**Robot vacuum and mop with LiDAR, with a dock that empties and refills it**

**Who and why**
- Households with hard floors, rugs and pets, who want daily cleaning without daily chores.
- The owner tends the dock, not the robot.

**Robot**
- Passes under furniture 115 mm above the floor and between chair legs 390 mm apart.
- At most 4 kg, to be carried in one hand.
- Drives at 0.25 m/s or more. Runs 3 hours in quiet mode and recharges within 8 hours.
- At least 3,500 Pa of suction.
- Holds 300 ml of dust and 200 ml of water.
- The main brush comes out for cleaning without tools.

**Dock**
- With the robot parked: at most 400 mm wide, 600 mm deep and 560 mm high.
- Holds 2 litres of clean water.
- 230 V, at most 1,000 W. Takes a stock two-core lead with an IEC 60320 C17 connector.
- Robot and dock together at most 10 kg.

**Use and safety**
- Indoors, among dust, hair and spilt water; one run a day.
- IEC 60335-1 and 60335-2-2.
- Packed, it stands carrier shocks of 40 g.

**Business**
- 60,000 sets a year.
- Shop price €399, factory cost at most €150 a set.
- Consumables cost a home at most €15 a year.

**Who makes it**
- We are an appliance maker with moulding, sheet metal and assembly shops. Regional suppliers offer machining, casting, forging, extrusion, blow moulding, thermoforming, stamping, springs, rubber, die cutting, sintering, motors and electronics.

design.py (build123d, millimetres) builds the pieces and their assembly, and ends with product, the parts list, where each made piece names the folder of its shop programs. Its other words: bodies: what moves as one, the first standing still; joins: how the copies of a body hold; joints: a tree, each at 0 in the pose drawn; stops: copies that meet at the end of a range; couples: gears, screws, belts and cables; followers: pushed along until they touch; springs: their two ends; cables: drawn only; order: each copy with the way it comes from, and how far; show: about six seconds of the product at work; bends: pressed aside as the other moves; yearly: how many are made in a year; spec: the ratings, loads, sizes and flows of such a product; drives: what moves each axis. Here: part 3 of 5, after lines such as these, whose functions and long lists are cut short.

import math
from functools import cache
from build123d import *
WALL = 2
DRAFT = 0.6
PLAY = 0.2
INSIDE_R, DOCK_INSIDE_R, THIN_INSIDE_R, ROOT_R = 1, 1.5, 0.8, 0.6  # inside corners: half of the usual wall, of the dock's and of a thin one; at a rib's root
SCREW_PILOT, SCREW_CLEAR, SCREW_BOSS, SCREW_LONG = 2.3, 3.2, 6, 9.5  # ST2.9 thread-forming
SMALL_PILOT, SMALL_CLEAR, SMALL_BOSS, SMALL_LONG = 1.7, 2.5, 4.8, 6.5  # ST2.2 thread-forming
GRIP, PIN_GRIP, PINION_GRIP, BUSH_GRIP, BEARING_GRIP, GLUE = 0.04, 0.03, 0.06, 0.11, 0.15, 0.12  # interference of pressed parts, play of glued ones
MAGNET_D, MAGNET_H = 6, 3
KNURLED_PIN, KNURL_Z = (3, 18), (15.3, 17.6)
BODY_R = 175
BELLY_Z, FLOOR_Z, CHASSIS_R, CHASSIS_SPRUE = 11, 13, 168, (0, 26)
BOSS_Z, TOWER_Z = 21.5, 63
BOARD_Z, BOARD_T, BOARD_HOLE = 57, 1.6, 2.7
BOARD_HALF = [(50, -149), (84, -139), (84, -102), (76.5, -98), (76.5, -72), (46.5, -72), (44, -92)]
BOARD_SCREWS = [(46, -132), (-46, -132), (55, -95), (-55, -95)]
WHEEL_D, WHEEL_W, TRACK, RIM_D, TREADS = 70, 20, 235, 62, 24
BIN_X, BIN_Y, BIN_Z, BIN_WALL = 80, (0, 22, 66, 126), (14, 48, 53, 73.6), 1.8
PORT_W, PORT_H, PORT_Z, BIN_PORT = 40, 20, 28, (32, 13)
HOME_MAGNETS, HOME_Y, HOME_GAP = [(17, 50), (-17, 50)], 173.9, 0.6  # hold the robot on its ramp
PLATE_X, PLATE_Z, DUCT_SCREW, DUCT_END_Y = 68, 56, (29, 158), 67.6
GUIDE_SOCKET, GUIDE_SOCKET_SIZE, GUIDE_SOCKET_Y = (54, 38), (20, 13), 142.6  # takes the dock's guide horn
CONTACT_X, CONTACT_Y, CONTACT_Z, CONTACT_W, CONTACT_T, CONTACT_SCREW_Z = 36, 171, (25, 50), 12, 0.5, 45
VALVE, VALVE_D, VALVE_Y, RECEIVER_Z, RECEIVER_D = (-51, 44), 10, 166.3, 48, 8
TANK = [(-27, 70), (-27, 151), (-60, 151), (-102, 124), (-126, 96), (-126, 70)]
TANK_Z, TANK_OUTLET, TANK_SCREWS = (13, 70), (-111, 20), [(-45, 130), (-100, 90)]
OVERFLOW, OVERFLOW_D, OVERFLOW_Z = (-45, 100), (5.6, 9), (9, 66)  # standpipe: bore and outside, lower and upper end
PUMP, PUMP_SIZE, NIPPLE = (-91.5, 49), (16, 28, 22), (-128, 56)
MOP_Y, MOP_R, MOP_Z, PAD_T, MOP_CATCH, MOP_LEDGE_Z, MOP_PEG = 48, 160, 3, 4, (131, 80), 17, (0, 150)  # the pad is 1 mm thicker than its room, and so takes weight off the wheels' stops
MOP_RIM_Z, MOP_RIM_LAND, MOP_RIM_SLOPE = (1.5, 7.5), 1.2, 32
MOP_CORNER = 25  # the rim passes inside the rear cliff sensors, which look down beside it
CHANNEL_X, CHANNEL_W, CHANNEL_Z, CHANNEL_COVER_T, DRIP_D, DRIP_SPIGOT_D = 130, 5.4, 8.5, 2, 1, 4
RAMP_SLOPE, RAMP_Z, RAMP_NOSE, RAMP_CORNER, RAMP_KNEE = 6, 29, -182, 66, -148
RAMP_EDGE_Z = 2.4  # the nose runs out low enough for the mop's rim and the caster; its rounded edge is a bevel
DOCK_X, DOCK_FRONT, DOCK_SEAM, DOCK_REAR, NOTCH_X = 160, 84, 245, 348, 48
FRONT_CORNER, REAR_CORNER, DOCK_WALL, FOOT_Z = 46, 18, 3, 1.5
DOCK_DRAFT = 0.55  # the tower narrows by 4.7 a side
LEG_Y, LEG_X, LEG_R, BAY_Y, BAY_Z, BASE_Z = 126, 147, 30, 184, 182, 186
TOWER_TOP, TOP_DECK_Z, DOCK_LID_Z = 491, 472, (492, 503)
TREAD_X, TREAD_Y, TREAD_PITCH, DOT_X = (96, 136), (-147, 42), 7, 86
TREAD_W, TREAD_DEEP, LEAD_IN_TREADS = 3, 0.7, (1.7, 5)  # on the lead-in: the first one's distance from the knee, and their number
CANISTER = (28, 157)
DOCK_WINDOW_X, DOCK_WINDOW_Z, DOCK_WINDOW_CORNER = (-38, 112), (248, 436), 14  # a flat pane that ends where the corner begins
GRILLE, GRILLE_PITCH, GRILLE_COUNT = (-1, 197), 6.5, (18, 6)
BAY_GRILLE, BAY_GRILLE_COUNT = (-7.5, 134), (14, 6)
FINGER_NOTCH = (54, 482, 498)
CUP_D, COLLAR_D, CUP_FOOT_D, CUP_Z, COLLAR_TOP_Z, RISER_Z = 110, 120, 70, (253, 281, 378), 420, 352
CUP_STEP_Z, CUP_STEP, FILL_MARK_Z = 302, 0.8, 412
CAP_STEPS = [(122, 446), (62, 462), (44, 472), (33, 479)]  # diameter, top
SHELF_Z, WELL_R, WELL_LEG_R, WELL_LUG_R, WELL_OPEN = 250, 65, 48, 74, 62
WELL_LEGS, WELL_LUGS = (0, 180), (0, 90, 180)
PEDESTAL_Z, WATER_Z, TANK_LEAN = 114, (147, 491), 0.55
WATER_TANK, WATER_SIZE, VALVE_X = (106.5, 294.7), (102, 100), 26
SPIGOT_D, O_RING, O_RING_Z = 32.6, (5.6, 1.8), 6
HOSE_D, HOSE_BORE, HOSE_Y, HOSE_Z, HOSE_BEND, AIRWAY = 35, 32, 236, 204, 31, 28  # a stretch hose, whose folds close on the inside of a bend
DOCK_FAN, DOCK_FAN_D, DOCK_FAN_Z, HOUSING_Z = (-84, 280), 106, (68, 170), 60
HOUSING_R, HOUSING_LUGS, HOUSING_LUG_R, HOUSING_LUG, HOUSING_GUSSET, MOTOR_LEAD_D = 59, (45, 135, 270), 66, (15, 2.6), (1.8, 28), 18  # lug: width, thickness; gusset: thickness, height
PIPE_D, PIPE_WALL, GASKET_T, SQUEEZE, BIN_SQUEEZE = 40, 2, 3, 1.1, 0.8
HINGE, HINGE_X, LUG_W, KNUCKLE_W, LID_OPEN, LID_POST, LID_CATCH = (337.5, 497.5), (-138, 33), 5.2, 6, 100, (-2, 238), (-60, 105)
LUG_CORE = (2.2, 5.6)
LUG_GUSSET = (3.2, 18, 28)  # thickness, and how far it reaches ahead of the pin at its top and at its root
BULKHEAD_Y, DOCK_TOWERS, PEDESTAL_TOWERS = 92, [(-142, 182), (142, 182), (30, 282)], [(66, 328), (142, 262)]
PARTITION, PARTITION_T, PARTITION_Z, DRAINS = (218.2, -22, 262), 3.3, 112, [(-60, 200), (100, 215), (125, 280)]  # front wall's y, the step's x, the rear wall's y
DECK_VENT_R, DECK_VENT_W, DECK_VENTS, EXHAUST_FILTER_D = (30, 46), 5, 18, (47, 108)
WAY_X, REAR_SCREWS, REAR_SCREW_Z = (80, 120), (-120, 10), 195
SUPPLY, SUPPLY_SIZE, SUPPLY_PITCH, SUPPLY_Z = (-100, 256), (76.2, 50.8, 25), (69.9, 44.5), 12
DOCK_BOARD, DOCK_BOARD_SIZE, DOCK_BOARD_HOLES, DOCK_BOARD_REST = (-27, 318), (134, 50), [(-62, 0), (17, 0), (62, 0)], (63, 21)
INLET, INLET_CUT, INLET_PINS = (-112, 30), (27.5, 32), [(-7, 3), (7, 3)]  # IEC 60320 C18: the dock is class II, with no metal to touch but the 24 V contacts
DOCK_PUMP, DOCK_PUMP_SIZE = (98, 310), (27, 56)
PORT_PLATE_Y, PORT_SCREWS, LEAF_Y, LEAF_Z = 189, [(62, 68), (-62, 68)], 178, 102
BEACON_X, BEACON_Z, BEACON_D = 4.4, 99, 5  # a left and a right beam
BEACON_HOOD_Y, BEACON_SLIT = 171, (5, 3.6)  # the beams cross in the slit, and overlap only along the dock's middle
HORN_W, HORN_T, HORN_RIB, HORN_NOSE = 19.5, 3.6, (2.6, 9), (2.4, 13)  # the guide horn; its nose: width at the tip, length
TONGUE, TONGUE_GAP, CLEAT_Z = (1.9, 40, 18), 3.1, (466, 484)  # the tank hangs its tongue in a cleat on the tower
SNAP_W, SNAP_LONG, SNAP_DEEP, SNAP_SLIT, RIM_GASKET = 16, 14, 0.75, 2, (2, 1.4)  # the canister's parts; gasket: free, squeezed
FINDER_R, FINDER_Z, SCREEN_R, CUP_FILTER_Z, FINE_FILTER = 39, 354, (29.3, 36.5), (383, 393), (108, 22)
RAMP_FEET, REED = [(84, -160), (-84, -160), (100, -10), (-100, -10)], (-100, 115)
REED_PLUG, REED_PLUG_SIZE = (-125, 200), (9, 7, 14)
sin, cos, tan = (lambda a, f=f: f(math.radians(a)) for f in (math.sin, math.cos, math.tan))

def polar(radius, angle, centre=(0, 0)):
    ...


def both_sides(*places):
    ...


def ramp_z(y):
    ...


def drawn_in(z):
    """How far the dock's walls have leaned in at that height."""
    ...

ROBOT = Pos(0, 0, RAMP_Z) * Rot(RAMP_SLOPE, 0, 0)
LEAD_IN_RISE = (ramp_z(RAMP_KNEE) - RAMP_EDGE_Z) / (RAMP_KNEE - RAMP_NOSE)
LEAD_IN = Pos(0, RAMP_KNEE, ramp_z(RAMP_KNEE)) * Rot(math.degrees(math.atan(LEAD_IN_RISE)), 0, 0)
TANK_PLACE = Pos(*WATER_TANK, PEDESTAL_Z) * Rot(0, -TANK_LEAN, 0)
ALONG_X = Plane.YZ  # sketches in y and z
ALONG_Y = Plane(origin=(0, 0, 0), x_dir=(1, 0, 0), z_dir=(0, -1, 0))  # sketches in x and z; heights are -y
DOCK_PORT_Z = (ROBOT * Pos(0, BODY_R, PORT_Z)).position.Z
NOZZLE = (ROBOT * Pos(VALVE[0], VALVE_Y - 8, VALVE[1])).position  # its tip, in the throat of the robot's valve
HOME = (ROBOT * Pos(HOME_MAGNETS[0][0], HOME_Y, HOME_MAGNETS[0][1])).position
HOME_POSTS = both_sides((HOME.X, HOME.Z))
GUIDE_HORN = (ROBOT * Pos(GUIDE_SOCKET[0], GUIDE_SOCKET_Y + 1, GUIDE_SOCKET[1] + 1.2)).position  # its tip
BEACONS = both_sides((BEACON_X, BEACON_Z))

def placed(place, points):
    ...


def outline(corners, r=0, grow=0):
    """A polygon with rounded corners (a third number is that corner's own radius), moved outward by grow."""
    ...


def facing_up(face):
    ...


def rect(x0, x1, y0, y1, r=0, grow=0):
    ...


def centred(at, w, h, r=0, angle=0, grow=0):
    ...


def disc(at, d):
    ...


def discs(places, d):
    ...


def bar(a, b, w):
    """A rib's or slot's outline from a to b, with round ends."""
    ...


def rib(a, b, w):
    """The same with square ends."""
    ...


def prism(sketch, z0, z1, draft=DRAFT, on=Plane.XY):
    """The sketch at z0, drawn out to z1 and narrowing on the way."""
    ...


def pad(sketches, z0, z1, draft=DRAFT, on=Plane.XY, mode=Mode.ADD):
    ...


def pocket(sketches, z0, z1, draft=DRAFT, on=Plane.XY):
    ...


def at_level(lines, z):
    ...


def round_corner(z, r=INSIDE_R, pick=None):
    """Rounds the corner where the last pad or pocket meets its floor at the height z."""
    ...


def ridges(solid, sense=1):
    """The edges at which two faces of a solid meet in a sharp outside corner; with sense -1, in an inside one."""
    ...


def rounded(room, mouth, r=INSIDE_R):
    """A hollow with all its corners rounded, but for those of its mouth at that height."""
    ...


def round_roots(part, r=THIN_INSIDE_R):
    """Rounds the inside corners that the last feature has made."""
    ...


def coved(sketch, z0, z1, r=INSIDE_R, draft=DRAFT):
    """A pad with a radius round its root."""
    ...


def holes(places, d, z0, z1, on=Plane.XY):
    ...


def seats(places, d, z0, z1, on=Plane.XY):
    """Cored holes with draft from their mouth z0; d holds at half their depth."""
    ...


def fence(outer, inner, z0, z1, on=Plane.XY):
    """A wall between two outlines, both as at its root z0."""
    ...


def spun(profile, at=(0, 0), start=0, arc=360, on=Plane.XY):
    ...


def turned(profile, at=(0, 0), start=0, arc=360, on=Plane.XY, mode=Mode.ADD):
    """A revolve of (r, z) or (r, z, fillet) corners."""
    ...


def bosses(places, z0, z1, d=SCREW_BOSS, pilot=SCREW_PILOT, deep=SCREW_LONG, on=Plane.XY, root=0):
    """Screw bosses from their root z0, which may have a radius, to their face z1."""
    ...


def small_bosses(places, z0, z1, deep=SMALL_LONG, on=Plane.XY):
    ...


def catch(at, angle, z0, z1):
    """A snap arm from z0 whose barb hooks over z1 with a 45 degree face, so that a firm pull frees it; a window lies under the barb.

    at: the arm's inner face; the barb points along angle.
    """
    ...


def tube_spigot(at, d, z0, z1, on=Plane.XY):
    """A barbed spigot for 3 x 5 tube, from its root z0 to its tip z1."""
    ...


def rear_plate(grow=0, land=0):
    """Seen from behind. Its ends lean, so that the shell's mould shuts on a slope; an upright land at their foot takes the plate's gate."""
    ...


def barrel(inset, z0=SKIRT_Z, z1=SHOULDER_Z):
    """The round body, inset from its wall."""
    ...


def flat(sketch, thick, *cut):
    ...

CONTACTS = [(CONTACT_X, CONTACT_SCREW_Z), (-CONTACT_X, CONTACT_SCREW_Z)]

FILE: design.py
@cache
def make_rear_duct():
    with BuildPart() as duct:
        pad(rear_plate(land=7), -155, -BODY_R - 1, 0, ALONG_Y)
        add(barrel(WALL), mode=Mode.SUBTRACT)
        pad(centred((0, PORT_Z), PORT_W, PORT_H, 4, grow=WALL), -BODY_R, -DUCT_END_Y, on=ALONG_Y)
        pad(centred(GUIDE_SOCKET, *GUIDE_SOCKET_SIZE, 2, grow=1.9), -BODY_R, 1.6 - GUIDE_SOCKET_Y, on=ALONG_Y)
        pad([disc(VALVE, VALVE_D + 3.6), disc((0, RECEIVER_Z), RECEIVER_D + 3.6)], -BODY_R, -162, on=ALONG_Y)
        fillet(ridges(duct.part, -1), THIN_INSIDE_R)
        pad([rect(*sorted((side * (PORT_W / 2 + 0.5), side * (DUCT_SCREW[0] + 4))), BOSS_Z - 0.15, BOSS_Z + WALL + 0.15) for side in (1, -1)], -BODY_R, -DUCT_SCREW[1] + 4, 0.5, ALONG_Y)
        round_roots(duct.part, ROOT_R)
        pad([rect(x - 7, x + 7, CONTACT_Z[0] - 2.5, CONTACT_Z[1] + 1.5, 1) for x, _ in CONTACTS], -BODY_R, -CONTACT_Y + WALL, on=ALONG_Y)
        pad(discs(CONTACTS, SMALL_BOSS + 0.2), -CONTACT_Y, -CONTACT_Y + 8, on=ALONG_Y)
        pad(discs(HOME_MAGNETS, MAGNET_D + 3), -BODY_R, MAGNET_H + 1.5 - HOME_Y, on=ALONG_Y)
        add(barrel(0), mode=Mode.INTERSECT)
        pocket(centred((0, PORT_Z), PORT_W, PORT_H, 4), -BODY_R - 1, -DUCT_END_Y, on=ALONG_Y)
        pocket([rect(x - CONTACT_W / 2 - 0.3, x + CONTACT_W / 2 + 0.3, CONTACT_Z[0] - 1, CONTACT_Z[1] + 0.3, 0.6) for x, _ in CONTACTS], -BODY_R, -CONTACT_Y, on=ALONG_Y)
        pocket([rect(x - CONTACT_W / 2 - 0.2, x + CONTACT_W / 2 + 0.2, CONTACT_Z[0] - 0.5, CONTACT_Z[0] + 1.2) for x, _ in CONTACTS], -CONTACT_Y - 1, -CONTACT_Y + 6, 0, ALONG_Y)
        seats(CONTACTS, SMALL_PILOT, -CONTACT_Y, -CONTACT_Y + 6.8, ALONG_Y)
        seats([VALVE], VALVE_D - GRIP, -170, -161, ALONG_Y)
        seats([(0, RECEIVER_Z)], RECEIVER_D + PLAY, -BODY_R, -162, ALONG_Y)
        pocket(centred(GUIDE_SOCKET, *GUIDE_SOCKET_SIZE, 2, grow=0.15), -BODY_R, -GUIDE_SOCKET_Y, on=ALONG_Y)
        round_roots(duct.part)
        holes(HOME_MAGNETS, MAGNET_D + GLUE, -BODY_R, MAGNET_H - HOME_Y, ALONG_Y)
        holes(both_sides(DUCT_SCREW), SCREW_CLEAR, BOSS_Z - 1, BOSS_Z + WALL + 1)
    return duct.part


def bent_strip(legs, bends, thick, r, wide, hole):
    """A strip along +y whose bends fold up (+) or down, with a screw hole in its first leg."""
    at, heading, lower, upper = Vector(0, 0), 0, [], []
    across = lambda p, a, h: p + Vector(-sin(a), cos(a)) * h
    for long, turn in zip(legs, (*bends, 0)):
        end = at + Vector(cos(heading), sin(heading)) * long
        lower.append(Edge.make_line(at, end))
        upper.append(Edge.make_line(across(at, heading, thick), across(end, heading, thick)))
        at = end
        if turn:
            reach = thick + r if turn > 0 else -r
            centre = across(end, heading, reach)
            for edges, h in ((lower, 0), (upper, thick)):
                edges.append(Edge.make_three_point_arc(*(across(centre, heading + turn * k / 2, h - reach) for k in range(3))))
            heading += turn
            at = across(centre, heading, -reach)
    side = Face(Wire([*lower, *upper, Edge.make_line((0, 0), (0, thick)), Edge.make_line(at, across(at, heading, thick))]))
    with BuildPart() as strip:
        pad(side, -wide / 2, wide / 2, 0, ALONG_X)
        holes([(0, hole)], SMALL_CLEAR, 0, thick)
    return strip.part


STRIP_BEND_R = 1
CONTACT_LEGS, CONTACT_BENDS, CONTACT_HOLE = (CONTACT_Z[1] - CONTACT_Z[0] - STRIP_BEND_R - CONTACT_T, 6), (-90,), CONTACT_Z[1] - CONTACT_SCREW_Z


@cache
def make_charging_contact():
    return bent_strip(CONTACT_LEGS, CONTACT_BENDS, CONTACT_T, STRIP_BEND_R, CONTACT_W, CONTACT_HOLE)


VALVE_HOLE = 6.3  # squeezes the valve's 7 mm stem by a tenth


def tank_plan(grow=0):
    return outline(TANK, 5, grow)


@cache
def make_water_tank():
    z0, z1 = TANK_Z[0], TANK_Z[1] - BIN_WALL
    with BuildPart() as tank:
        pad(tank_plan(), z1, z0)
        pocket(tank_plan(-BIN_WALL), z1, z0 + BIN_WALL)
        round_corner(z0 + BIN_WALL, BIN_WALL / 2)
        pad(discs(TANK_SCREWS, SCREW_BOSS + 0.4), z0 + BIN_WALL, z0 + SCREW_LONG + 0.5)
        seats(TANK_SCREWS, SCREW_PILOT, z0, z0 + SCREW_LONG - 1)
        add(coved(disc(OVERFLOW, OVERFLOW_D[1] + 0.4), z0 + BIN_WALL, OVERFLOW_Z[1], THIN_INSIDE_R))  # vents the tank, and leads any surplus out under the robot
        pad(disc(OVERFLOW, OVERFLOW_D[1]), z0, OVERFLOW_Z[0])
        pocket(disc(OVERFLOW, OVERFLOW_D[0] + 0.6), *OVERFLOW_Z)
        pad(disc(TANK_OUTLET, 3.8), -TANK[0][1] - 1.2, -TANK[0][1] + 6, on=ALONG_Y)  # for 3 x 5 tube
        holes([TANK_OUTLET], 1.8, -TANK[0][1] - 4, -TANK[0][1] + 6, ALONG_Y)
        holes([VALVE], VALVE_HOLE, -TANK[1][1] + 4, -TANK[1][1] - 1, ALONG_Y)
    return tank.part


@cache
def make_water_tank_top():
    z = TANK_Z[1] - BIN_WALL
    with BuildPart() as top:
        pad(tank_plan(), z, TANK_Z[1], 0)
        fence(tank_plan(-BIN_WALL - 0.1), tank_plan(-BIN_WALL - 1.3), z, z - 2)
    return top.part


def mop_plan(inset=0):
    r, y = MOP_R - inset, MOP_Y + inset
    x = math.sqrt(r * r - y * y)
    face = facing_up(Face(Wire([Edge.make_three_point_arc((x, y), (0, r), (-x, y)), Edge.make_line((-x, y), (x, y))])))
    return face.fillet_2d(MOP_CORNER - inset, face.vertices())


def channel_plan(grow=0):
    return bar((-CHANNEL_X, NIPPLE[1]), (CHANNEL_X, NIPPLE[1]), CHANNEL_W + 2 * grow)


DRIP_HOLES = [(x, NIPPLE[1]) for x in range(-115, 116, 46)]


@cache
def make_mop_plate():
    top, (low, high) = MOP_Z + WALL, MOP_RIM_Z
    out = MOP_RIM_LAND + (high - low) / tan(MOP_RIM_SLOPE)
    with BuildPart() as plate:
        pad(mop_plan(-out), high, low, 90 - MOP_RIM_SLOPE)  # a sloping rim all round, which rides up sills and the dock's ramp
        pad(mop_plan(-out), high, high + 1.2, 0)
        pocket(mop_plan(1.6 - out), high + 1.2, top, 90 - MOP_RIM_SLOPE)
        pocket(mop_plan(0.6), low, MOP_Z, 10)  # for the pad
        fence(channel_plan(1.4), channel_plan(), top, CHANNEL_Z)
        pad([rib((x, 66), (x, 100), 1.4) for x in (-116, -20, 20, 116)] + [disc(MOP_PEG, 4.4)], top, BELLY_Z)
        pad(disc(MOP_PEG, 4), BELLY_Z, FLOOR_Z, 0)
        for x, y in both_sides(MOP_CATCH):
            catch((x - math.copysign(0.1, x), y), 0 if x > 0 else 180, top, MOP_LEDGE_Z)
        holes(DRIP_HOLES, DRIP_D, MOP_Z, top)
        holes([OVERFLOW], OVERFLOW_D[0], MOP_Z, top)
    return plate.part


@cache
def make_channel_cover():
    """Shuts the channel, so that each stroke of the pump fills it and all its holes drip alike."""
    return flat(channel_plan(2.4), CHANNEL_COVER_T, disc(NIPPLE, DRIP_SPIGOT_D - 0.8))


@cache
def make_mop_pad():
    return flat(mop_plan(1), PAD_T)


BOARD_CORNERS = BOARD_HALF + [(-x, y) for x, y in BOARD_HALF[::-1]]


@cache
def make_main_board():
    return flat(outline(BOARD_CORNERS), BOARD_T, *discs(BOARD_SCREWS, BOARD_HOLE))


# ======== Dock: base, tower and lid

def dock_plan(z, grow=0, corner=0):
    return outline([(-DOCK_X, DOCK_FRONT, FRONT_CORNER), (DOCK_X, DOCK_FRONT, FRONT_CORNER), (DOCK_X, DOCK_SEAM, corner), (NOTCH_X, DOCK_SEAM, 3), (NOTCH_X, DOCK_REAR, corner), (-DOCK_X, DOCK_REAR, REAR_CORNER)], grow=grow - drawn_in(z))


def ramp_plan(grow=0):
    return outline([(-DOCK_X, RAMP_NOSE, RAMP_CORNER), (DOCK_X, RAMP_NOSE, RAMP_CORNER), (DOCK_X, LEG_Y + 20, 0), (-DOCK_X, LEG_Y + 20, 0)], grow=grow)


def over_ramp(grow=0, legs=True, arched=False):
    """The room over the ramp and before the legs, seen from the side."""
    y, r = (LEG_Y, LEG_R) if legs else (BAY_Y + 20, 0)
    ahead, top = RAMP_NOSE - 10, BASE_Z + 9 if grow and not arched else BAY_Z
    ceiling = [(y + 1.5, top + (BAY_Y - y) * tan(DRAFT), 0 if top > BAY_Z else r), (ahead, top + (BAY_Y - ahead) * tan(DRAFT))]
    return prism(outline([(ahead, RAMP_EDGE_Z - 10 * LEAD_IN_RISE), (RAMP_KNEE, ramp_z(RAMP_KNEE), 60), (y, ramp_z(y), r), *ceiling], grow=grow), -DOCK_X - 5, DOCK_X + 5, 0, ALONG_X)

BAY_R = (LEG_X**2 + (BAY_Y - LEG_Y) ** 2) / (2 * (BAY_Y - LEG_Y))


def bay_y(x):
    return BAY_Y - BAY_R + math.sqrt(BAY_R**2 - x**2)


def bay(grow=0):
    """The round back of the bay, between ramp and ceiling."""
    r, lean = BAY_R + grow, tan(DOCK_DRAFT)
    round_back = spun([(0, 0), (r - DOCK_PORT_Z * lean, 0), (r + (BASE_Z + 9 - DOCK_PORT_Z) * lean, BASE_Z + 9), (0, BASE_Z + 9)], (0, BAY_Y - BAY_R))
    cheeks = prism(rect(-LEG_X - grow - 2, LEG_X + grow + 2, -20, BASE_Z + 20), -DOCK_FRONT + 10, -DOCK_REAR, on=ALONG_Y) if not grow else prism(rect(-LEG_X - grow - 3, LEG_X + grow + 3, DOCK_FRONT - 10, DOCK_REAR), BASE_Z + 9, 0)
    return round_back.intersect(over_ramp(grow, False)).solid().intersect(cheeks).solid()


def base_rooms(wall):
    """The hollows under the ramp and behind the bay. The bulkhead between them, with the floor, shuts the electrics in"""
    low, r = -2, DOCK_INSIDE_R
    bulkhead = prism(rib((-DOCK_X, BULKHEAD_Y), (DOCK_X, BULKHEAD_Y), 2.8), 48, low)
    ramp = prism(ramp_plan(-wall - drawn_in(low)), low, 70, DOCK_DRAFT).cut(over_ramp(wall), bulkhead)
    rear = prism(dock_plan(FOOT_Z, -wall), FOOT_Z, BASE_Z - wall, DOCK_DRAFT).cut(over_ramp(wall), bay(wall), prism(rect(-DOCK_X, DOCK_X, 0, BULKHEAD_Y + 5), low, 70, 0)).solid()
    corners = [edge for edge in ridges(rear) if (edge @ 0.5).Y > LEG_Y + 9 and not at_level([edge], FOOT_Z) or at_level([edge], BASE_Z - wall)]
    in_legs = [edge for edge in ridges(rear) if edge not in corners and abs((edge @ 0.5).X) > LEG_X + 5 and (edge @ 0.5).Z > ramp_z(LEG_Y) + LEG_R]
    return [*(rounded(room, low, r).cut(bay(wall)) for room in ramp.solids()), rear.fillet(r, corners + in_legs)]


def treads(y, end=TREAD_X[1]):
    return [rect(*sorted((side * TREAD_X[0], side * end)), y - TREAD_W / 2, y + TREAD_W / 2) for side in (1, -1)]


def lead_in_treads():
    """The treads run on down the lead-in, where the tyres need them most, and end a margin inside the ramp's corners."""
    (first, count), r = LEAD_IN_TREADS, RAMP_CORNER - TREAD_W
    rows = [-first - k * TREAD_PITCH for k in range(count)]
    ends = [DOCK_X - RAMP_CORNER + math.sqrt(r**2 - (RAMP_NOSE + RAMP_CORNER - y) ** 2) for _, y in placed(LEAD_IN, [(0, row) for row in rows])]
    return [tread for row, end in zip(rows, ends) for tread in treads(row, min(end, TREAD_X[1]))]


def grille(corner, count, d0, d1):
    """Rows of holes that fade toward -x."""
    return [disc((corner[0] + i * GRILLE_PITCH, corner[1] + j * GRILLE_PITCH), min(d0 + 0.3 * max(i - 2, 0), d1)) for i in range(count[0]) for j in range(count[1])]


LEAVES = [(CONTACT_X, LEAF_Z), (-CONTACT_X, LEAF_Z)]
PORT_WINDOWS = [centred((0, DOCK_PORT_Z), PORT_W + 10, PORT_H + 10, 7), *(centred((x, z + 2), 11, 17, 3) for x, z in LEAVES), bar(*BEACONS, BEACON_D + 4.6), disc((NOZZLE.X, NOZZLE.Z), 8), *discs(HOME_POSTS, MAGNET_D + 4.4),
                centred((GUIDE_HORN.X, GUIDE_HORN.Z), HORN_W + 1, HORN_RIB[1] + 1, 1.5)]
UNDER_BASE, UNDER_TOP = BASE_Z - DOCK_WALL, TOP_DECK_Z - DOCK_WALL
HOUSING_SCREWS, WELL_FEET, WELL_SCREWS = [polar(HOUSING_LUG_R, a, DOCK_FAN) for a in HOUSING_LUGS], [polar(WELL_LEG_R, a, CANISTER) for a in WELL_LEGS], [polar(WELL_LUG_R, a, CANISTER) for a in WELL_LUGS]


@cache
def make_dock_base():
    rows = [TREAD_Y[0] + TREAD_PITCH * (k + 0.5) for k in range(int((TREAD_Y[1] - TREAD_Y[0]) / TREAD_PITCH))]
    with BuildPart() as base:
        pad(ramp_plan(), FOOT_Z, 70, DOCK_DRAFT)
        pad(dock_plan(FOOT_Z), FOOT_Z, BASE_Z, DOCK_DRAFT)
        room = bay()
        add([over_ramp(), room.fillet(DOCK_INSIDE_R, [edge for edge in ridges(room) if (edge @ 0.5).Y > BAY_Y - 5])], mode=Mode.SUBTRACT)
        add(base_rooms(DOCK_WALL), mode=Mode.SUBTRACT)
        ribs = (-TRACK / 2, -40, 40, TRACK / 2)
        add([prism(rib((x, RAMP_KNEE + 10), (x, BULKHEAD_Y - 1), 2.2), 48, FOOT_Z).cut(over_ramp(1, False)) for x in ribs])  # ribs under the ramp
        fillet([edge for edge in ridges(base.part, -1) if edge.length > TRACK / 2 and any(abs(edge.center().X - x) < 1.1 for x in ribs)], THIN_INSIDE_R)
        add([prism(disc(at, 11.6), 32, FOOT_Z).cut(prism(disc(at, 5.4), FOOT_Z, 32), over_ramp(1, False)) for at in RAMP_FEET])  # carry the feet
        round_roots(base.part)
        fence(dock_plan(BASE_Z, -DOCK_WALL - PLAY, 7.5), dock_plan(BASE_Z, -DOCK_WALL - PLAY - 1.5, 7.5), BASE_Z, BASE_Z + 3)  # locates the tower
        arches = [prism(rect(*sorted((side * (LEG_X + 4.3), side * DOCK_X)), 100, LEG_Y + 0.8), BASE_Z + 3, 150) for side in (1, -1)]  # cored from above
        add([arch.intersect(prism(dock_plan(BASE_Z, -DOCK_WALL + 0.1), BASE_Z + 3, 150, 0.8)).solid().cut(over_ramp(DOCK_WALL, arched=True)) for arch in arches], mode=Mode.SUBTRACT)
        pad([centred((x, DOCK_REAR - drawn_in(BASE_Z) - DOCK_WALL - PLAY - 4.5), 6, 9) for x in REAR_SCREWS], BASE_Z, REAR_SCREW_Z + 3.2)
        pad(disc(DOCK_FAN, PIPE_D + 4.4), BASE_Z, REAR_SCREW_Z + 3.2)
        round_corner(BASE_Z)
        pocket(disc(DOCK_FAN, PIPE_D + 0.6), REAR_SCREW_Z + 3.2, BASE_Z)
        bosses(HOUSING_SCREWS, UNDER_BASE, UNDER_BASE - 8, deep=SCREW_LONG - 0.5)
        fence(disc(DOCK_FAN, 2 * HOUSING_R - 4.3), disc(DOCK_FAN, 2 * HOUSING_R - 7.5), UNDER_BASE, UNDER_BASE - 3)  # plugs into the fan housing
        bosses(WELL_FEET, BASE_Z, BASE_Z + 9, root=THIN_INSIDE_R)
        pad(discs(PORT_SCREWS, 8), -bay_y(PORT_SCREWS[0][0]) - 1.4, -bay_y(PORT_SCREWS[0][0]) + 1.2, 0, ALONG_Y)
        holes([(x, REAR_SCREW_Z) for x in REAR_SCREWS], SCREW_PILOT, -DOCK_REAR, -DOCK_REAR + 12.3, ALONG_Y)
        pocket(centred(INLET, *INLET_CUT, 1.5), -DOCK_REAR + 5, -DOCK_REAR - 1, 0, ALONG_Y)
        pocket(rect(*WAY_X, DOCK_SEAM - 8, DOCK_SEAM + 2), 0, 44, 3)  # way to the pedestal
        pad(disc(DOCK_FAN, AIRWAY + 6), UNDER_BASE, DOCK_FAN_Z[1] + GASKET_T)  # neck down to the suction motor
        round_corner(UNDER_BASE)
        pocket(disc(DOCK_FAN, AIRWAY + 0.3), BASE_Z, DOCK_FAN_Z[1])
        vents = [rib(*(polar(r, 360 / DECK_VENTS * k, DOCK_FAN) for r in DECK_VENT_R), DECK_VENT_W) for k in range(DECK_VENTS)]  # the fan housing's only way out, under the exhaust filter
        pocket([bar((0, HOSE_Y), (5, HOSE_Y - 11), HOSE_D + 3), centred(REED_PLUG, *REED_PLUG_SIZE[:2], 1, grow=PLAY / 2), *discs(DOCK_TOWERS, SCREW_CLEAR), *vents], UNDER_BASE, BASE_Z, 0)
        grooves = [tread for y in rows for tread in treads(y)]
        dots = discs([(side * DOT_X, y) for y in rows[:14] for side in (1, -1)], 3.2)
        through = grille(BAY_GRILLE, BAY_GRILLE_COUNT, 1.2, 2.2) + PORT_WINDOWS + discs(PORT_SCREWS, SCREW_CLEAR)
        sunk = [prism(s, 0.5, -TREAD_DEEP, 20, Plane(slope)) for slope, plans in ((ROBOT, grooves + dots), (LEAD_IN, lead_in_treads())) for s in plans]
        add(sunk + [prism(s, -LEG_Y - 30, -BAY_Y - 8, 0, ALONG_Y) for s in through], mode=Mode.SUBTRACT)
    return base.part


def dock_window_plan(grow=0):
    return rect(*DOCK_WINDOW_X, *DOCK_WINDOW_Z, DOCK_WINDOW_CORNER, grow)


def finger_notch():
    return rect(-FINGER_NOTCH[0] / 2, FINGER_NOTCH[0] / 2, *FINGER_NOTCH[1:], 5)


FRONT_FACE = Plane(Pos(0, DOCK_FRONT - FOOT_Z * tan(DOCK_DRAFT), 0) * Rot(-DOCK_DRAFT, 0, 0) * ALONG_Y.location)
NECK_Z, LID_HEEL, CATCH_Z = CAP_STEPS[-1][1], [(7, -0.6), (3.6, -2.4)], DOCK_LID_Z[1] - WALL - MAGNET_H - 0.3


def hinge_block(side_view, x, wide, z0, z1):
    return prism(side_view, x - wide, x + wide, 0, ALONG_X).intersect(prism(centred((x, HINGE[0]), wide, 60), z0, z1)).solid()


def cleat():
    """The pocket on the tower's side that takes the tank's tongue."""
    (z0, z1), y, half = CLEAT_Z, WATER_TANK[1], TONGUE[1] / 2 + 0.5
    face, out = NOTCH_X - drawn_in(z0), TONGUE[0] + 2.5
    block = prism(outline([(face - 1, y - half - 4), (face + out, y - half - 2), (face + out, y + half + 2), (face - 1, y + half + 4)]), z0, z1)
    under = prism(outline([(face - 2, z0 - 1), (face + out + 1, z0 - 1), (face + out + 1, z0 + 3), (face - 2, z0 - 0.5)]), -y - 40, -y + 40, 0, ALONG_Y)
    mouth = NOTCH_X - drawn_in(z1)
    return block.cut(under, prism(rect(mouth - 0.5, mouth + TONGUE[0] + 0.7, y - half, y + half), z1, z0 + 5))


@cache
def make_dock_tower():
    y, z = HINGE
    with BuildPart() as tower:
        pad(dock_plan(BASE_Z), BASE_Z, TOWER_TOP, DOCK_DRAFT)
        add(rounded(prism(dock_plan(BASE_Z, -DOCK_WALL), BASE_Z, UNDER_TOP, DOCK_DRAFT), BASE_Z, DOCK_INSIDE_R), mode=Mode.SUBTRACT)
        add(rounded(prism(dock_plan(TOWER_TOP, -WALL), TOWER_TOP, TOP_DECK_Z), TOWER_TOP, DOCK_INSIDE_R), mode=Mode.SUBTRACT)
        pocket(dock_window_plan(), 1, -1.3, 0, FRONT_FACE)
        pocket(dock_window_plan(-4), 1, -4, 0, FRONT_FACE)
        pocket(finger_notch(), 1, -0.8, 0, FRONT_FACE)
        pad(disc(DOCK_FAN, AIRWAY + 18.4), UNDER_TOP, UNDER_TOP - 12)  # socket and neck of the return pipe
        round_corner(UNDER_TOP)
        pocket(disc(DOCK_FAN, AIRWAY + 14.6), UNDER_TOP - 12, UNDER_TOP)
        pad(disc(DOCK_FAN, CAP_STEPS[-1][0]), TOP_DECK_Z, NECK_Z)
        round_corner(TOP_DECK_Z)
        pad(disc(LID_POST, 4.6), TOP_DECK_Z, z + 3)  # backs the lid's middle and takes the sprue
        pad(disc(LID_CATCH, MAGNET_D + 3.6), TOP_DECK_Z, CATCH_Z)  # for the magnet that keeps the lid on its gaskets
        pocket(disc(LID_CATCH, MAGNET_D), UNDER_TOP, CATCH_Z - MAGNET_H - WALL)
        holes([LID_CATCH], MAGNET_D + GLUE, CATCH_Z, CATCH_Z - MAGNET_H)
        pocket(disc(DOCK_FAN, AIRWAY + 0.3), UNDER_TOP, NECK_Z)
        pocket([disc(CANISTER, CAP_STEPS[0][0] + 3), disc(REED, 6 + GLUE), *discs(WELL_SCREWS, SCREW_CLEAR)], UNDER_TOP, TOP_DECK_Z, 0)
        holes([(x, REAR_SCREW_Z) for x in REAR_SCREWS], SCREW_CLEAR, -DOCK_REAR, -DOCK_REAR + 6, ALONG_Y)
        (y0, z0), (y1, z1) = (polar(math.hypot(*p), math.degrees(math.atan2(p[1], p[0])) - LID_OPEN, HINGE) for p in LID_HEEL)
        stop, wall = [(y0 + (y1 - y0) * (TOWER_TOP - z0) / (z1 - z0), TOWER_TOP), (y1, z1)], DOCK_REAR - drawn_in(TOWER_TOP) - WALL / 2  # the open lid's heel rests here; under it the lug joins the rear wall
        lug = outline([(y - 9.5, TOP_DECK_Z), (wall, TOP_DECK_Z), (wall, TOWER_TOP), *stop, (y + 3, z - 3, 2.8), (y + 2.9, z + 3, 2.8), (y - 9, z + 3, 4)])
        add([hinge_block(lug, x, LUG_W, TOP_DECK_Z, z + 4) for x in HINGE_X])
        thick, head, foot = LUG_GUSSET
        gusset = outline([(y - foot, TOP_DECK_Z), (y - 6, TOP_DECK_Z), (y - 6, z + 2), (y - head, z + 2, 2)])
        add([hinge_block(gusset, x, thick, TOP_DECK_Z, z + 4) for x in HINGE_X])
        pocket([centred((x, y - 1.5), *LUG_CORE, 0.8) for x in HINGE_X], UNDER_TOP, TOWER_TOP - 2 * WALL)  # cores the lugs from below
        add(cleat())
        add([prism(disc(HINGE, KNURLED_PIN[0] + PLAY), x - 4, x + 4, 0, ALONG_X) for x in HINGE_X], mode=Mode.SUBTRACT)
        pocket(grille(GRILLE, GRILLE_COUNT, 1.4, 3.2), -DOCK_FRONT, -DOCK_FRONT - 8, 0, ALONG_Y)
    return tower.part


@cache
def make_dock_window():
    with BuildPart() as window:
        pad(dock_window_plan(-0.2), 0, 1.5, 0)
    return window.part


def lid_notch():
    """The upper part of the finger notch, drawn from below."""
    front = DOCK_FRONT + drawn_in(DOCK_LID_Z[0])
    return prism(finger_notch(), 1, -2, 0, FRONT_FACE).intersect(prism(centred((0, front - 5), 80, 11.8), *DOCK_LID_Z, 1)).solid()


def lid_relief(beyond=1):
    """The room that lets the lid's rear edge swing."""
    (y, z), z0, end = HINGE, DOCK_LID_Z[0], DOCK_REAR + beyond
    side_view = outline([(y - 12, z0 - 0.1), (y + 1, z0 + 1.6), *((y + dy, z + dz) for dy, dz in LID_HEEL[::-1]), (end, z + LID_HEEL[0][1]), (end, z0 - 1), (y - 12, z0 - 1)])
    return prism(side_view, -DOCK_X - beyond, DOCK_X + beyond, 0, ALONG_X)


@cache
def make_dock_lid():
    (z0, z1), (y, z) = DOCK_LID_Z, HINGE
    seen = lambda e: e.center().X < NOTCH_X - 10 or e.center().Y < DOCK_SEAM - 10
    with BuildPart() as lid:
        pad(dock_plan(z0), z0, z1, 1)
        fillet(lid.faces().sort_by(Axis.Z)[-1].edges().filter_by(seen), 6)
        room = prism(dock_plan(z0, -WALL), z0, z1 - WALL, 1)
        add(room.fillet(4, room.faces().sort_by(Axis.Z)[-1].edges().filter_by(seen)), mode=Mode.SUBTRACT)
        knuckle = outline([(y - 4.9, z1 - 1.5), (y - 4.6, z - 4.4, 4), (y + 3.1, z - 4.4, 3), (y + 3.2, z1 - 2.2), (y, z1 - 1.5)])
        add([hinge_block(knuckle, x + side * (LUG_W + KNUCKLE_W + 0.6) / 2, KNUCKLE_W, z1, z0) for x in HINGE_X for side in (1, -1)])
        add(lid_relief(), mode=Mode.SUBTRACT)
        holes([HINGE], KNURLED_PIN[0] - GRIP, -DOCK_X, HINGE_X[0] + 9.5, ALONG_X)
        holes([HINGE], KNURLED_PIN[0] - GRIP, DOCK_X, HINGE_X[1] - 9.5, ALONG_X)
        pad([centred((x, DOCK_FRONT + drawn_in(z0) + 1.3), 8, 1.2) for x in (-80, 80)], z0, TOWER_TOP, 0)  # rest on the tower
        (left, right), across = (HINGE_X[0] + 4.2, HINGE_X[1] + 4.2), DOCK_SEAM - 14
        pad([rib(a, b, 1.3) for a, b in (((left, y - 3), (left, 108)), ((right, y - 3), (right, 186)), ((6, across), (DOCK_X - 12, across)), ((100, across), (100, 98)))], z1 - WALL, z0 - 6)  # ribs
        pad(discs([REED, LID_CATCH], MAGNET_D + 3), z1 - WALL, z1 - WALL - MAGNET_H, 0)
        holes([REED, LID_CATCH], MAGNET_D + GLUE, z1 - WALL - MAGNET_H, z1 - WALL)
        fence(bar(CANISTER, DOCK_FAN, BRIDGE_W + 2.8), bar(CANISTER, DOCK_FAN, BRIDGE_W + 0.3), z1 - WALL, z1 - WALL - 1.5)  # locates the air bridge
        add(lid_notch(), mode=Mode.SUBTRACT)
    return lid.part


BRIDGE_W, BRIDGE_Z = AIRWAY + 18, NECK_Z + GASKET_T - SQUEEZE


@cache
def make_air_bridge():
    top = DOCK_LID_Z[1] - WALL
    with BuildPart() as bridge:
        pad(bar(CANISTER, DOCK_FAN, BRIDGE_W), top, BRIDGE_Z)
        pocket(bar(CANISTER, DOCK_FAN, BRIDGE_W - 2 * WALL), top, BRIDGE_Z + WALL)
        round_corner(BRIDGE_Z + WALL)
        holes([CANISTER, DOCK_FAN], AIRWAY, BRIDGE_Z, BRIDGE_Z + WALL)
    return bridge.part


# ======== Dock: canister

@cache
def make_canister_well():
    floor, lean = SHELF_Z - DOCK_WALL, (UNDER_TOP - SHELF_Z) * tan(DOCK_DRAFT)
    feet, screws = [polar(WELL_LEG_R, a) for a in WELL_LEGS], [polar(WELL_LUG_R, a) for a in WELL_LUGS]
    with BuildPart() as well:
        pad(disc((0, 0), 2 * WELL_R), floor, SHELF_Z, 0)
        turned([(WELL_R - 2 * WALL, SHELF_Z), (WELL_R - WALL, SHELF_Z - 1), (WELL_R, SHELF_Z), (WELL_R + lean, UNDER_TOP), (WELL_R - WALL + lean, UNDER_TOP), (WELL_R - WALL, SHELF_Z, INSIDE_R)],
               start=WELL_OPEN - 90, arc=360 - 2 * WELL_OPEN)
        for start, way in ((WELL_OPEN - 90, 1), (270 - WELL_OPEN, -1)):  # draft on the opening's edges
            add(Rot(0, 0, start) * prism(outline([(-way, SHELF_Z), (0, SHELF_Z), (2 * way * lean, UNDER_TOP), (-way, UNDER_TOP)]), 50, 80, 0, ALONG_X), mode=Mode.SUBTRACT)
        pad([bar(polar(WELL_R + lean + 1.2, a), at, 6) for a, at in zip(WELL_LUGS, screws)], UNDER_TOP, UNDER_TOP - WALL, 0)
        pad(discs(screws, SCREW_BOSS), UNDER_TOP - WALL, UNDER_TOP - 10)
        seats(screws, SCREW_PILOT, UNDER_TOP, UNDER_TOP - 8.5)
        pad(discs(feet, 12), floor, BASE_Z + 9)
        round_corner(floor, THIN_INSIDE_R)
        pocket(discs(feet, 8.4), SHELF_Z, BASE_Z + 9 + WALL)
        holes(feet, SCREW_CLEAR, BASE_Z + 9, BASE_Z + 9 + WALL)
        fence(disc((0, 0), CUP_FOOT_D + 4.6), disc((0, 0), CUP_FOOT_D + 0.6), SHELF_Z, SHELF_Z + 9)
        round_corner(SHELF_Z, ROOT_R)
        pad(disc((0, 0), SPIGOT_D), floor, floor - 12)
        round_corner(floor, THIN_INSIDE_R)
        pocket(disc((0, 0), AIRWAY + 0.3), SHELF_Z, floor - 12)
    return well.part


CUP_JOINT, CAP_JOINT = (CUP_D / 2 - WALL, CUP_Z[2]), (COLLAR_D / 2 - WALL, COLLAR_TOP_Z)  # bore and shoulder of the two joints


def groove(r, z):
    """The corners, going down, of a joint's bore: its rim bears on the gasket, and its groove takes the barbs."""
    hook = z - SNAP_LONG + 4.4
    return [(r + 0.3, z - RIM_GASKET[1]), (r, z - RIM_GASKET[1] - 1), (r - 0.1, hook), (r - 0.1 + SNAP_DEEP, hook - SNAP_DEEP), (r - 0.1 + SNAP_DEEP, hook - 1.8), (r - 0.15, hook - 4.4)]


def spigot(r, z, flush=False):
    """A joint's spigot, with two snap arms. flush: its bore runs on into the piece's own."""
    end, hook, skin = z - SNAP_LONG, z - SNAP_LONG + 4.4, r - 0.1 - PLAY
    turned([(r - 1.8, end), (r - 0.4, end), (r - PLAY, z), (r - 2, z)])
    round_corner(z, pick=lambda edge: not flush or edge.radius > r - 1)
    barb = spun([(r - 1, end + 0.4), (skin - 0.1, end + 0.4), (skin + SNAP_DEEP, hook - 1.4), (skin + SNAP_DEEP, hook - SNAP_DEEP + PLAY), (skin - 0.1, hook + PLAY + 0.1), (r - 1, hook + PLAY + 0.1)])
    for a in (0, 180):
        add(barb.intersect(prism(Rot(0, 0, a) * rect(0, r + 2, 0.4 - SNAP_W / 2, SNAP_W / 2 - 0.4), end, z, 0)).solid())
        pocket([Rot(0, 0, a) * centred((r - 2, side * (SNAP_W + SNAP_SLIT) / 2), 8, SNAP_SLIT) for side in (1, -1)], end, z - 0.4)


@cache
def make_canister():
    (z0, z1, z2), r, foot = CUP_Z, CUP_D / 2, CUP_FOOT_D / 2
    low, step_r = r - 1 - CUP_STEP, CUP_STEP - 0.2
    with BuildPart() as cup:
        turned([(AIRWAY / 2, z0 - SQUEEZE), (AIRWAY / 2 + 1.8, z0 - SQUEEZE), (AIRWAY / 2 + 2.1, z1, INSIDE_R), (foot - 1.6, z1, ROOT_R), (foot - 1.3, SHELF_Z), (foot - 0.3, SHELF_Z), (foot, z1, ROOT_R),
                (low - 0.3, z1, 6), (low, CUP_STEP_Z, step_r), (low + CUP_STEP, CUP_STEP_Z), (r, z2 - RIM_GASKET[1]), *groove(*CUP_JOINT), (low + CUP_STEP - WALL, CUP_STEP_Z + WALL, step_r), (low - WALL, CUP_STEP_Z + WALL),
                (low - 0.3 - WALL, z1 + WALL, 4), (AIRWAY / 2 + 1.8, z1 + WALL, INSIDE_R), (AIRWAY / 2 + 0.9, RISER_Z), (AIRWAY / 2 - 1, RISER_Z)])
    return cup.part


@cache
def make_cyclone():
    z, r, bell = CUP_Z[2], COLLAR_D / 2, 26
    with BuildPart() as cyclone:
        turned([(0, z), (bell - WALL, z, INSIDE_R), (bell - WALL + 0.4, RISER_Z - 12), (bell - 0.3, RISER_Z - 12), (bell, z, INSIDE_R), (r - 0.5, z, 1.5), (r, COLLAR_TOP_Z - RIM_GASKET[1]), *groove(*CAP_JOINT),
                (r - 0.5 - WALL, z + WALL, THIN_INSIDE_R), (0, z + WALL)])
        spigot(*CUP_JOINT)
        turned([(FINDER_R, z), (FINDER_R + 0.3, FINDER_Z), (FINDER_R + 1.6, FINDER_Z), (FINDER_R + 1.9, z)])  # vortex finder: the air leaves inside it, away from the dust at the wall
        round_corner(z)
        pad([rib(polar(9, a), polar(bell - 1.2, a + 50), 1.5) for a in range(0, 360, 60)], z, RISER_Z + 3)  # swirl vanes
        pad([rib(polar(r0, a), polar(r1, a), 1.3) for a in range(5, 360, 30) for r0, r1 in ((10, 24), (42, 53))], z + WALL, CUP_FILTER_Z[0], 0)  # spread the air under the filter
        pocket([rib(*(polar(at, a) for at in SCREEN_R), 2.6) for a in range(0, 360, 10)], z, z + WALL, 0)  # screen
    return cyclone.part


@cache
def rim_gasket(r):
    return flat(disc((0, 0), 2 * r + 6), RIM_GASKET[0], disc((0, 0), 2 * (r + 0.4)))  # centred by the radius at the spigot's root


def make_canister_gasket():
    return rim_gasket(CUP_JOINT[0])


def make_cap_gasket():
    return rim_gasket(CAP_JOINT[0])


@cache
def make_canister_filter():
    return flat(disc((0, 0), COLLAR_D - 2.5), CUP_FILTER_Z[1] - CUP_FILTER_Z[0])  # 2 % over its seat


@cache
def make_canister_cap():
    (d0, z0), *steps = CAP_STEPS
    outer, inner, below = [], [(COLLAR_D / 2 - 2 * WALL, COLLAR_TOP_Z), (d0 / 2 - 5.4, z0 - WALL, 11)], z0
    for d, z in steps:
        outer += [(d / 2 + 0.2, below, INSIDE_R), (d / 2, z)]
        inner += [(d / 2 - WALL - 0.3, below - WALL), (d / 2 - WALL - 0.5, z - WALL, INSIDE_R) if z < NECK_Z else (d / 2 - WALL - 0.5, z)]
        below = z
    with BuildPart() as cap:
        turned([(d0 / 2, COLLAR_TOP_Z), (d0 / 2, COLLAR_TOP_Z + WALL), (d0 / 2 - 2.4, COLLAR_TOP_Z + WALL, INSIDE_R), (d0 / 2 - 2.8, z0, 13), *outer, *inner[::-1]])
        spigot(*CAP_JOINT, flush=True)
        pad([rib(polar(31, a), polar(47, a), 2) for a in range(0, 360, 45)], z0 - 1, CUP_FILTER_Z[1] + FINE_FILTER[1])  # hold the filters down against the air
    return cap.part


# ======== Dock: water

def water_plan(z, grow=0, corner=3):
    w, d = WATER_SIZE
    return outline([(-w / 2, -d / 2, 4), (w / 2, -d / 2, corner), (w / 2, d / 2, REAR_CORNER - 6), (-w / 2, d / 2, 4)], grow=grow + (z - WATER_Z[0]) * tan(DOCK_DRAFT))


def water_room(z, wall):
    return water_plan(z, -wall, 4)


TANK_FLOOR, TANK_RIM, NECK_D = WATER_Z[0] - PEDESTAL_Z, WATER_Z[1] - PEDESTAL_Z, 18


@cache
def make_dock_tank():
    with BuildPart() as tank:
        pad(water_plan(WATER_Z[1]), TANK_RIM, TANK_FLOOR, DOCK_DRAFT)
        pocket(water_plan(WATER_Z[1], -2.2), TANK_RIM, FILL_MARK_Z - PEDESTAL_Z, DOCK_DRAFT)  # the step marks a full tank
        pocket(water_room(FILL_MARK_Z, 2.7), FILL_MARK_Z - PEDESTAL_Z, TANK_FLOOR + 2.2, DOCK_DRAFT)
        round_corner(TANK_FLOOR + 2.2, THIN_INSIDE_R)
        pad(disc((VALVE_X, 0), NECK_D + 5), TANK_FLOOR, TANK_FLOOR - 6)  # neck for the valve
        pad(disc((0, 0), 3.4), TANK_FLOOR, TANK_FLOOR - 6)  # stub of the sprue, inside the valve base
        (thick, wide, long), wall = TONGUE, water_plan(WATER_Z[1]).bounding_box().min.X
        pad(rect(wall - TONGUE_GAP - thick, wall + 1, -wide / 2, wide / 2), TANK_RIM, TANK_RIM - WALL, 0)
        pad(rect(wall - TONGUE_GAP - thick, wall - TONGUE_GAP, -wide / 2, wide / 2), TANK_RIM - WALL, TANK_RIM - long)  # keeps it from tipping
        fence(water_room(WATER_Z[0], WALL + 0.1), water_room(WATER_Z[0], WALL + 1.4), TANK_FLOOR, TANK_FLOOR - 2.5)
        holes([(VALVE_X, 0)], NECK_D + GLUE, TANK_FLOOR - 6, TANK_FLOOR + 2.2)
    return tank.part


@cache
def make_valve_base():
    with BuildPart() as base:
        pad(water_plan(WATER_Z[0]), TANK_FLOOR, 0)
        fillet(base.edges().group_by(Axis.Z)[0], 1.5)
        pocket(water_room(WATER_Z[0], WALL), TANK_FLOOR, WALL)
        round_corner(WALL, THIN_INSIDE_R)
        holes([(VALVE_X, 0), (-VALVE_X, 0)], 14.4, 0, WALL)
    return base.part


@cache
def make_tank_cap():
    top = DOCK_LID_Z[1] - PEDESTAL_Z
    with BuildPart() as cap:
        pad(water_plan(WATER_Z[1]), TANK_RIM, TANK_RIM + 1.8, 0)
        pad(water_plan(WATER_Z[1], -1.2), TANK_RIM + 1.8, top, 1)
        fillet(cap.faces().sort_by(Axis.Z)[-1].edges(), 3.5)
        pad(water_plan(WATER_Z[1], -2.2 - PLAY), TANK_RIM, TANK_RIM - 6, DOCK_DRAFT)
        pocket(water_plan(WATER_Z[1], -3.8), TANK_RIM - 6, top - WALL)
        round_corner(top - WALL)
        holes([(0, 0)], 1.5, TANK_RIM, top)  # vent
    return cap.part


def pedestal_plan(grow=0, corner=5):
    return outline([(NOTCH_X + 0.3, DOCK_SEAM + 0.2, corner), (DOCK_X, DOCK_SEAM + 0.2, 0), (DOCK_X, DOCK_REAR, REAR_CORNER - 4), (NOTCH_X + 0.3, DOCK_REAR, 0)], grow=grow)


SEAT = Plane(TANK_PLACE)
SEAT_SCREW_Z = PEDESTAL_Z - 6
SOCKET, PEG = placed(TANK_PLACE, [(VALVE_X, 0), (-VALVE_X, 0)])


@cache
def make_pedestal():
    above = lambda z: prism(centred((0, 0), 200, 200), z, 30, 0, SEAT)
    with BuildPart() as pedestal:
        add(prism(pedestal_plan(), FOOT_Z, PEDESTAL_Z + 2, DOCK_DRAFT).cut(above(0)))
        add(rounded(prism(pedestal_plan(-DOCK_WALL, 6), FOOT_Z, PEDESTAL_Z + 2, DOCK_DRAFT).cut(above(-DOCK_WALL)), FOOT_Z, DOCK_INSIDE_R), mode=Mode.SUBTRACT)
        pad(discs([SOCKET, PEG], 14), PEDESTAL_Z - 1, PEDESTAL_Z + 12, 2)  # take the tank
        pocket(disc(PEG, 10), PEDESTAL_Z - 4, PEDESTAL_Z + 10, 2)
        tube_spigot(SOCKET, 4, PEDESTAL_Z - 2, PEDESTAL_Z - 11)
        pocket(disc(SOCKET, 8.5), PEDESTAL_Z + 12, PEDESTAL_Z)
        pocket(disc(SOCKET, 10), PEDESTAL_Z + 12, PEDESTAL_Z + 9.5, 20)  # lead-in for the O-ring
        holes([SOCKET], 2, PEDESTAL_Z - 11, PEDESTAL_Z + 1)
        pad(discs(PEDESTAL_TOWERS, 11), PEDESTAL_Z - 1.5, SEAT_SCREW_Z)
        pocket(discs(PEDESTAL_TOWERS, 7), PEDESTAL_Z + 1, SEAT_SCREW_Z + WALL)
        holes(PEDESTAL_TOWERS, SCREW_CLEAR, SEAT_SCREW_Z, PEDESTAL_Z)
        pocket(rect(*WAY_X, DOCK_SEAM - 2, DOCK_SEAM + 8), 0, 44, 3)
    return pedestal.part


# ======== Dock: floor, fan housing and port

PLATE_TOP = FOOT_Z + DOCK_WALL
SUPPLY_SCREWS = [(SUPPLY[0] + i * SUPPLY_PITCH[0] / 2, SUPPLY[1] + j * SUPPLY_PITCH[1] / 2) for i in (1, -1) for j in (1, -1)]
DOCK_BOARD_PLACE = Pos(*DOCK_BOARD, SUPPLY_Z)
DOCK_BOARD_SCREWS = placed(DOCK_BOARD_PLACE, DOCK_BOARD_HOLES)
FLOOR_Y = BULKHEAD_Y + 1.3
POSTS = [(DOCK_TOWERS, UNDER_BASE), (PEDESTAL_TOWERS, SEAT_SCREW_Z)]

@cache
def make_dock_floor():
    i, r = DOCK_WALL + 0.3, DOCK_INSIDE_R
    x, rear, (w0, w1) = DOCK_X - i, DOCK_REAR - i, (WAY_X[0] + 0.5, WAY_X[1] - 0.5)
    with BuildPart() as floor:
        plate = outline([(-x, FLOOR_Y, r), (x, FLOOR_Y, r), (x, DOCK_SEAM - i, r), (w1, DOCK_SEAM - i), (w1, DOCK_SEAM + i + 0.2), (x, DOCK_SEAM + i + 0.2, r), (x, rear, 12), (NOTCH_X + i + 0.3, rear, r),
                         (NOTCH_X + i + 0.3, DOCK_SEAM + i + 0.2, 3), (w0, DOCK_SEAM + i + 0.2), (w0, DOCK_SEAM - i), (NOTCH_X - i, DOCK_SEAM - i, 6), (NOTCH_X - i, rear, r), (-x, rear, 16)])
        pad(plate, FOOT_Z, PLATE_TOP, 0)
        for places, top in POSTS:
            add([coved(post, PLATE_TOP, top - 10) for post in discs(places, 17)])
            pocket(discs(places, 13), FOOT_Z, top - 12)
            bosses(places, top - 10, top, deep=SCREW_LONG - 0.5)
        bosses(SUPPLY_SCREWS, PLATE_TOP, SUPPLY_Z, deep=SCREW_LONG - 0.5)
        small_bosses(DOCK_BOARD_SCREWS, PLATE_TOP, SUPPLY_Z, deep=SMALL_LONG - 0.5)
        u, v = DOCK_BOARD_REST
        pad(discs(placed(DOCK_BOARD_PLACE, both_sides((u, v), (u, -v))), 3), PLATE_TOP, SUPPLY_Z)  # back the board's corners as its plugs are pushed on
        pad(disc(DOCK_PUMP, DOCK_PUMP_SIZE[0] + 4), PLATE_TOP, PLATE_TOP + 8)
        holes([DOCK_PUMP], DOCK_PUMP_SIZE[0] - PLAY, PLATE_TOP + 8, PLATE_TOP)
        (front, step, back), t = PARTITION, PARTITION_T / 2
        wall = [(-DOCK_X, front - t), (step + t, front - t, r + 2 * t), (step + t, back - t, r), (NOTCH_X, back - t), (NOTCH_X, back + t), (step - t, back + t, r + 2 * t), (step - t, front + t, r), (-DOCK_X, front + t)]
        between_sides = prism(rect(-x, NOTCH_X - i, 0, rear), PLATE_TOP, BASE_Z, DOCK_DRAFT)
        add(coved(outline(wall), PLATE_TOP, PARTITION_Z, draft=DOCK_DRAFT).intersect(between_sides).solid())  # the mains lie behind it; the water runs before it, over drains
        holes(DRAINS, 4, FOOT_Z, PLATE_TOP)
    return floor.part


@cache
def make_dock_board():
    return flat(centred((0, 0), *DOCK_BOARD_SIZE), BOARD_T, *discs(DOCK_BOARD_HOLES, BOARD_HOLE))


LUG_Z, MOTOR_D = UNDER_BASE - 8, 44


@cache
def make_fan_housing():
    r, z, (wide, thick), (web, high) = HOUSING_R, HOUSING_Z, HOUSING_LUG, HOUSING_GUSSET
    tip = HOUSING_LUG_R + 4.5
    side_view = prism(outline([(r - 3, LUG_Z), (tip - 0.5, LUG_Z), (tip - 0.7, LUG_Z - thick - 1), (r - 3, LUG_Z - high - 6)]), -wide, wide, 0, ALONG_Y)
    gussets = [side_view.intersect(prism(centred((r + 4, side * (wide - web - 0.6) / 2), 30, web), LUG_Z, LUG_Z - high - 7)).solid() for side in (1, -1)]
    with BuildPart() as housing:
        turned([(0, z), (r - 1.2, z, 3), (r, LUG_Z - WALL), (r, LUG_Z), (r - 0.1, UNDER_BASE), (0, UNDER_BASE)])
        pad([Rot(0, 0, a) * rect(r - 3, tip, -wide / 2, wide / 2, 1) for a in HOUSING_LUGS], LUG_Z, LUG_Z - thick, 0)
        add([Rot(0, 0, a) * gusset for a in HOUSING_LUGS for gusset in gussets])
        turned([(0, z + WALL), (r - 1.2 - WALL, z + WALL, 1), (r - 1.9, UNDER_BASE), (0, UNDER_BASE)], mode=Mode.SUBTRACT)
        fence(disc((0, 0), MOTOR_D + 12), disc((0, 0), MOTOR_D + 8), z + WALL, z + 14)
        holes([polar(HOUSING_LUG_R, a) for a in HOUSING_LUGS], SCREW_CLEAR, LUG_Z - thick, LUG_Z)
        holes([(0, 0)], MOTOR_LEAD_D, z, z + WALL)  # passes the motor's plug; the rubber cup parts it from the exhaust
    return housing.part


@cache
def make_exhaust_filter():
    return flat(disc((0, 0), EXHAUST_FILTER_D[1]), 10, disc((0, 0), EXHAUST_FILTER_D[0]))


@cache
def make_motor_cup():
    z, r = HOUSING_Z + WALL, MOTOR_D / 2
    with BuildPart() as cup:
        turned([(r - 8, z), (r + 4.3, z), (r + 4.3, z + 16), (r - 0.3, z + 16), (r - 0.3, DOCK_FAN_Z[0]), (r - 8, DOCK_FAN_Z[0])])  # squeezed 13 %, it takes the starting torque
    return cup.part


def guide_horn():
    """A ribbed blade with a pointed nose. It centres the robot's tail from 8 mm to either side before the nozzle reaches the valve."""
    long, (tip, nose), (thick, high) = PORT_PLATE_Y - GUIDE_HORN.Y, HORN_NOSE, HORN_RIB
    pointed = lambda wide: outline([(-tip / 2, -long), (tip / 2, -long), (wide / 2, nose - long), (wide / 2 + 0.5, 1), (-wide / 2 - 0.5, 1), (-wide / 2, nose - long)])
    blade = prism(centred((0, 0), HORN_W, HORN_T), 0, long, on=ALONG_Y).intersect(prism(pointed(HORN_W), -high, high, 0)).solid()
    web = prism(centred((0, 0), thick, high), 0, long, on=ALONG_Y).intersect(Rot(0, 90, 0) * prism(pointed(high), -high, high, 0)).solid()
    return Pos(GUIDE_HORN.X, PORT_PLATE_Y, GUIDE_HORN.Z) * blade.fuse(web)


@cache
def make_dock_port():
    y = PORT_PLATE_Y
    with BuildPart() as port:
        pad(rect(-68, 68, DOCK_PORT_Z - 19, LEAF_Z + 14, 5), -y, -y - WALL, 0, ALONG_Y)
        bosses(PORT_SCREWS, -y, -y + 16, deep=14, on=ALONG_Y)
        add(bay(DOCK_WALL), mode=Mode.SUBTRACT)
        fence(centred((0, DOCK_PORT_Z), PORT_W, PORT_H, 4, grow=WALL), centred((0, DOCK_PORT_Z), PORT_W, PORT_H, 4), -y, -LEAF_Y, ALONG_Y)
        round_roots(port.part)
        small_bosses(LEAVES, -y, -LEAF_Y, 7.5, ALONG_Y)
        pad(bar(*BEACONS, BEACON_D + 3.8), -y, -BEACON_HOOD_Y, on=ALONG_Y)
        add(guide_horn())
        pad(disc((NOZZLE.X, NOZZLE.Z), 6.7), -y, -NOZZLE.Y, 2.2, ALONG_Y)
        pad(discs(HOME_POSTS, MAGNET_D + 3.4), -y, -HOME.Y - HOME_GAP - 1, on=ALONG_Y)
        pocket(discs(HOME_POSTS, MAGNET_D), -y - WALL, -HOME.Y - HOME_GAP - MAGNET_H - WALL, on=ALONG_Y)
        holes(HOME_POSTS, MAGNET_D + GLUE, -HOME.Y, -HOME.Y - HOME_GAP - MAGNET_H, ALONG_Y)
        tube_spigot((NOZZLE.X, NOZZLE.Z), 4, -y - WALL, -y - 9, ALONG_Y)
        pocket(disc((NOZZLE.X, NOZZLE.Z), 2.6), -NOZZLE.Y, -y - 9, on=ALONG_Y)
        fence(disc((0, DOCK_PORT_Z), SPIGOT_D), disc((0, DOCK_PORT_Z), AIRWAY), -y - WALL, -y - 14, ALONG_Y)
        round_roots(port.part)
        pocket(centred((0, DOCK_PORT_Z), AIRWAY - 1, PORT_H - 1, 9), -y + 1, -y - WALL - 1, 0, ALONG_Y)
        holes([(x, z + 6.5) for x, z in LEAVES], 3, -y, -y - WALL, ALONG_Y)
        pocket([*discs(BEACONS, BEACON_D + 0.3), centred((0, BEACON_Z), 2 * BEACON_X, BEACON_SLIT[1] + 0.6)], -y - WALL, -BEACON_HOOD_Y - WALL, on=ALONG_Y)
        pocket(centred((0, BEACON_Z), *BEACON_SLIT), -BEACON_HOOD_Y, -BEACON_HOOD_Y - WALL, 0, ALONG_Y)
    return port.part


@cache
def make_port_seal():
    with BuildPart() as seal:
        pad(centred((0, DOCK_PORT_Z), PORT_W, PORT_H, 4, grow=WALL + 1.6), -BAY_Y, -160, 0, ALONG_Y)
        pocket(centred((0, DOCK_PORT_Z), PORT_W, PORT_H, 4, grow=WALL - 0.15), -BAY_Y, -160, 0, ALONG_Y)
        add(ROBOT * barrel(0.3, 0), mode=Mode.SUBTRACT)
    return seal.part
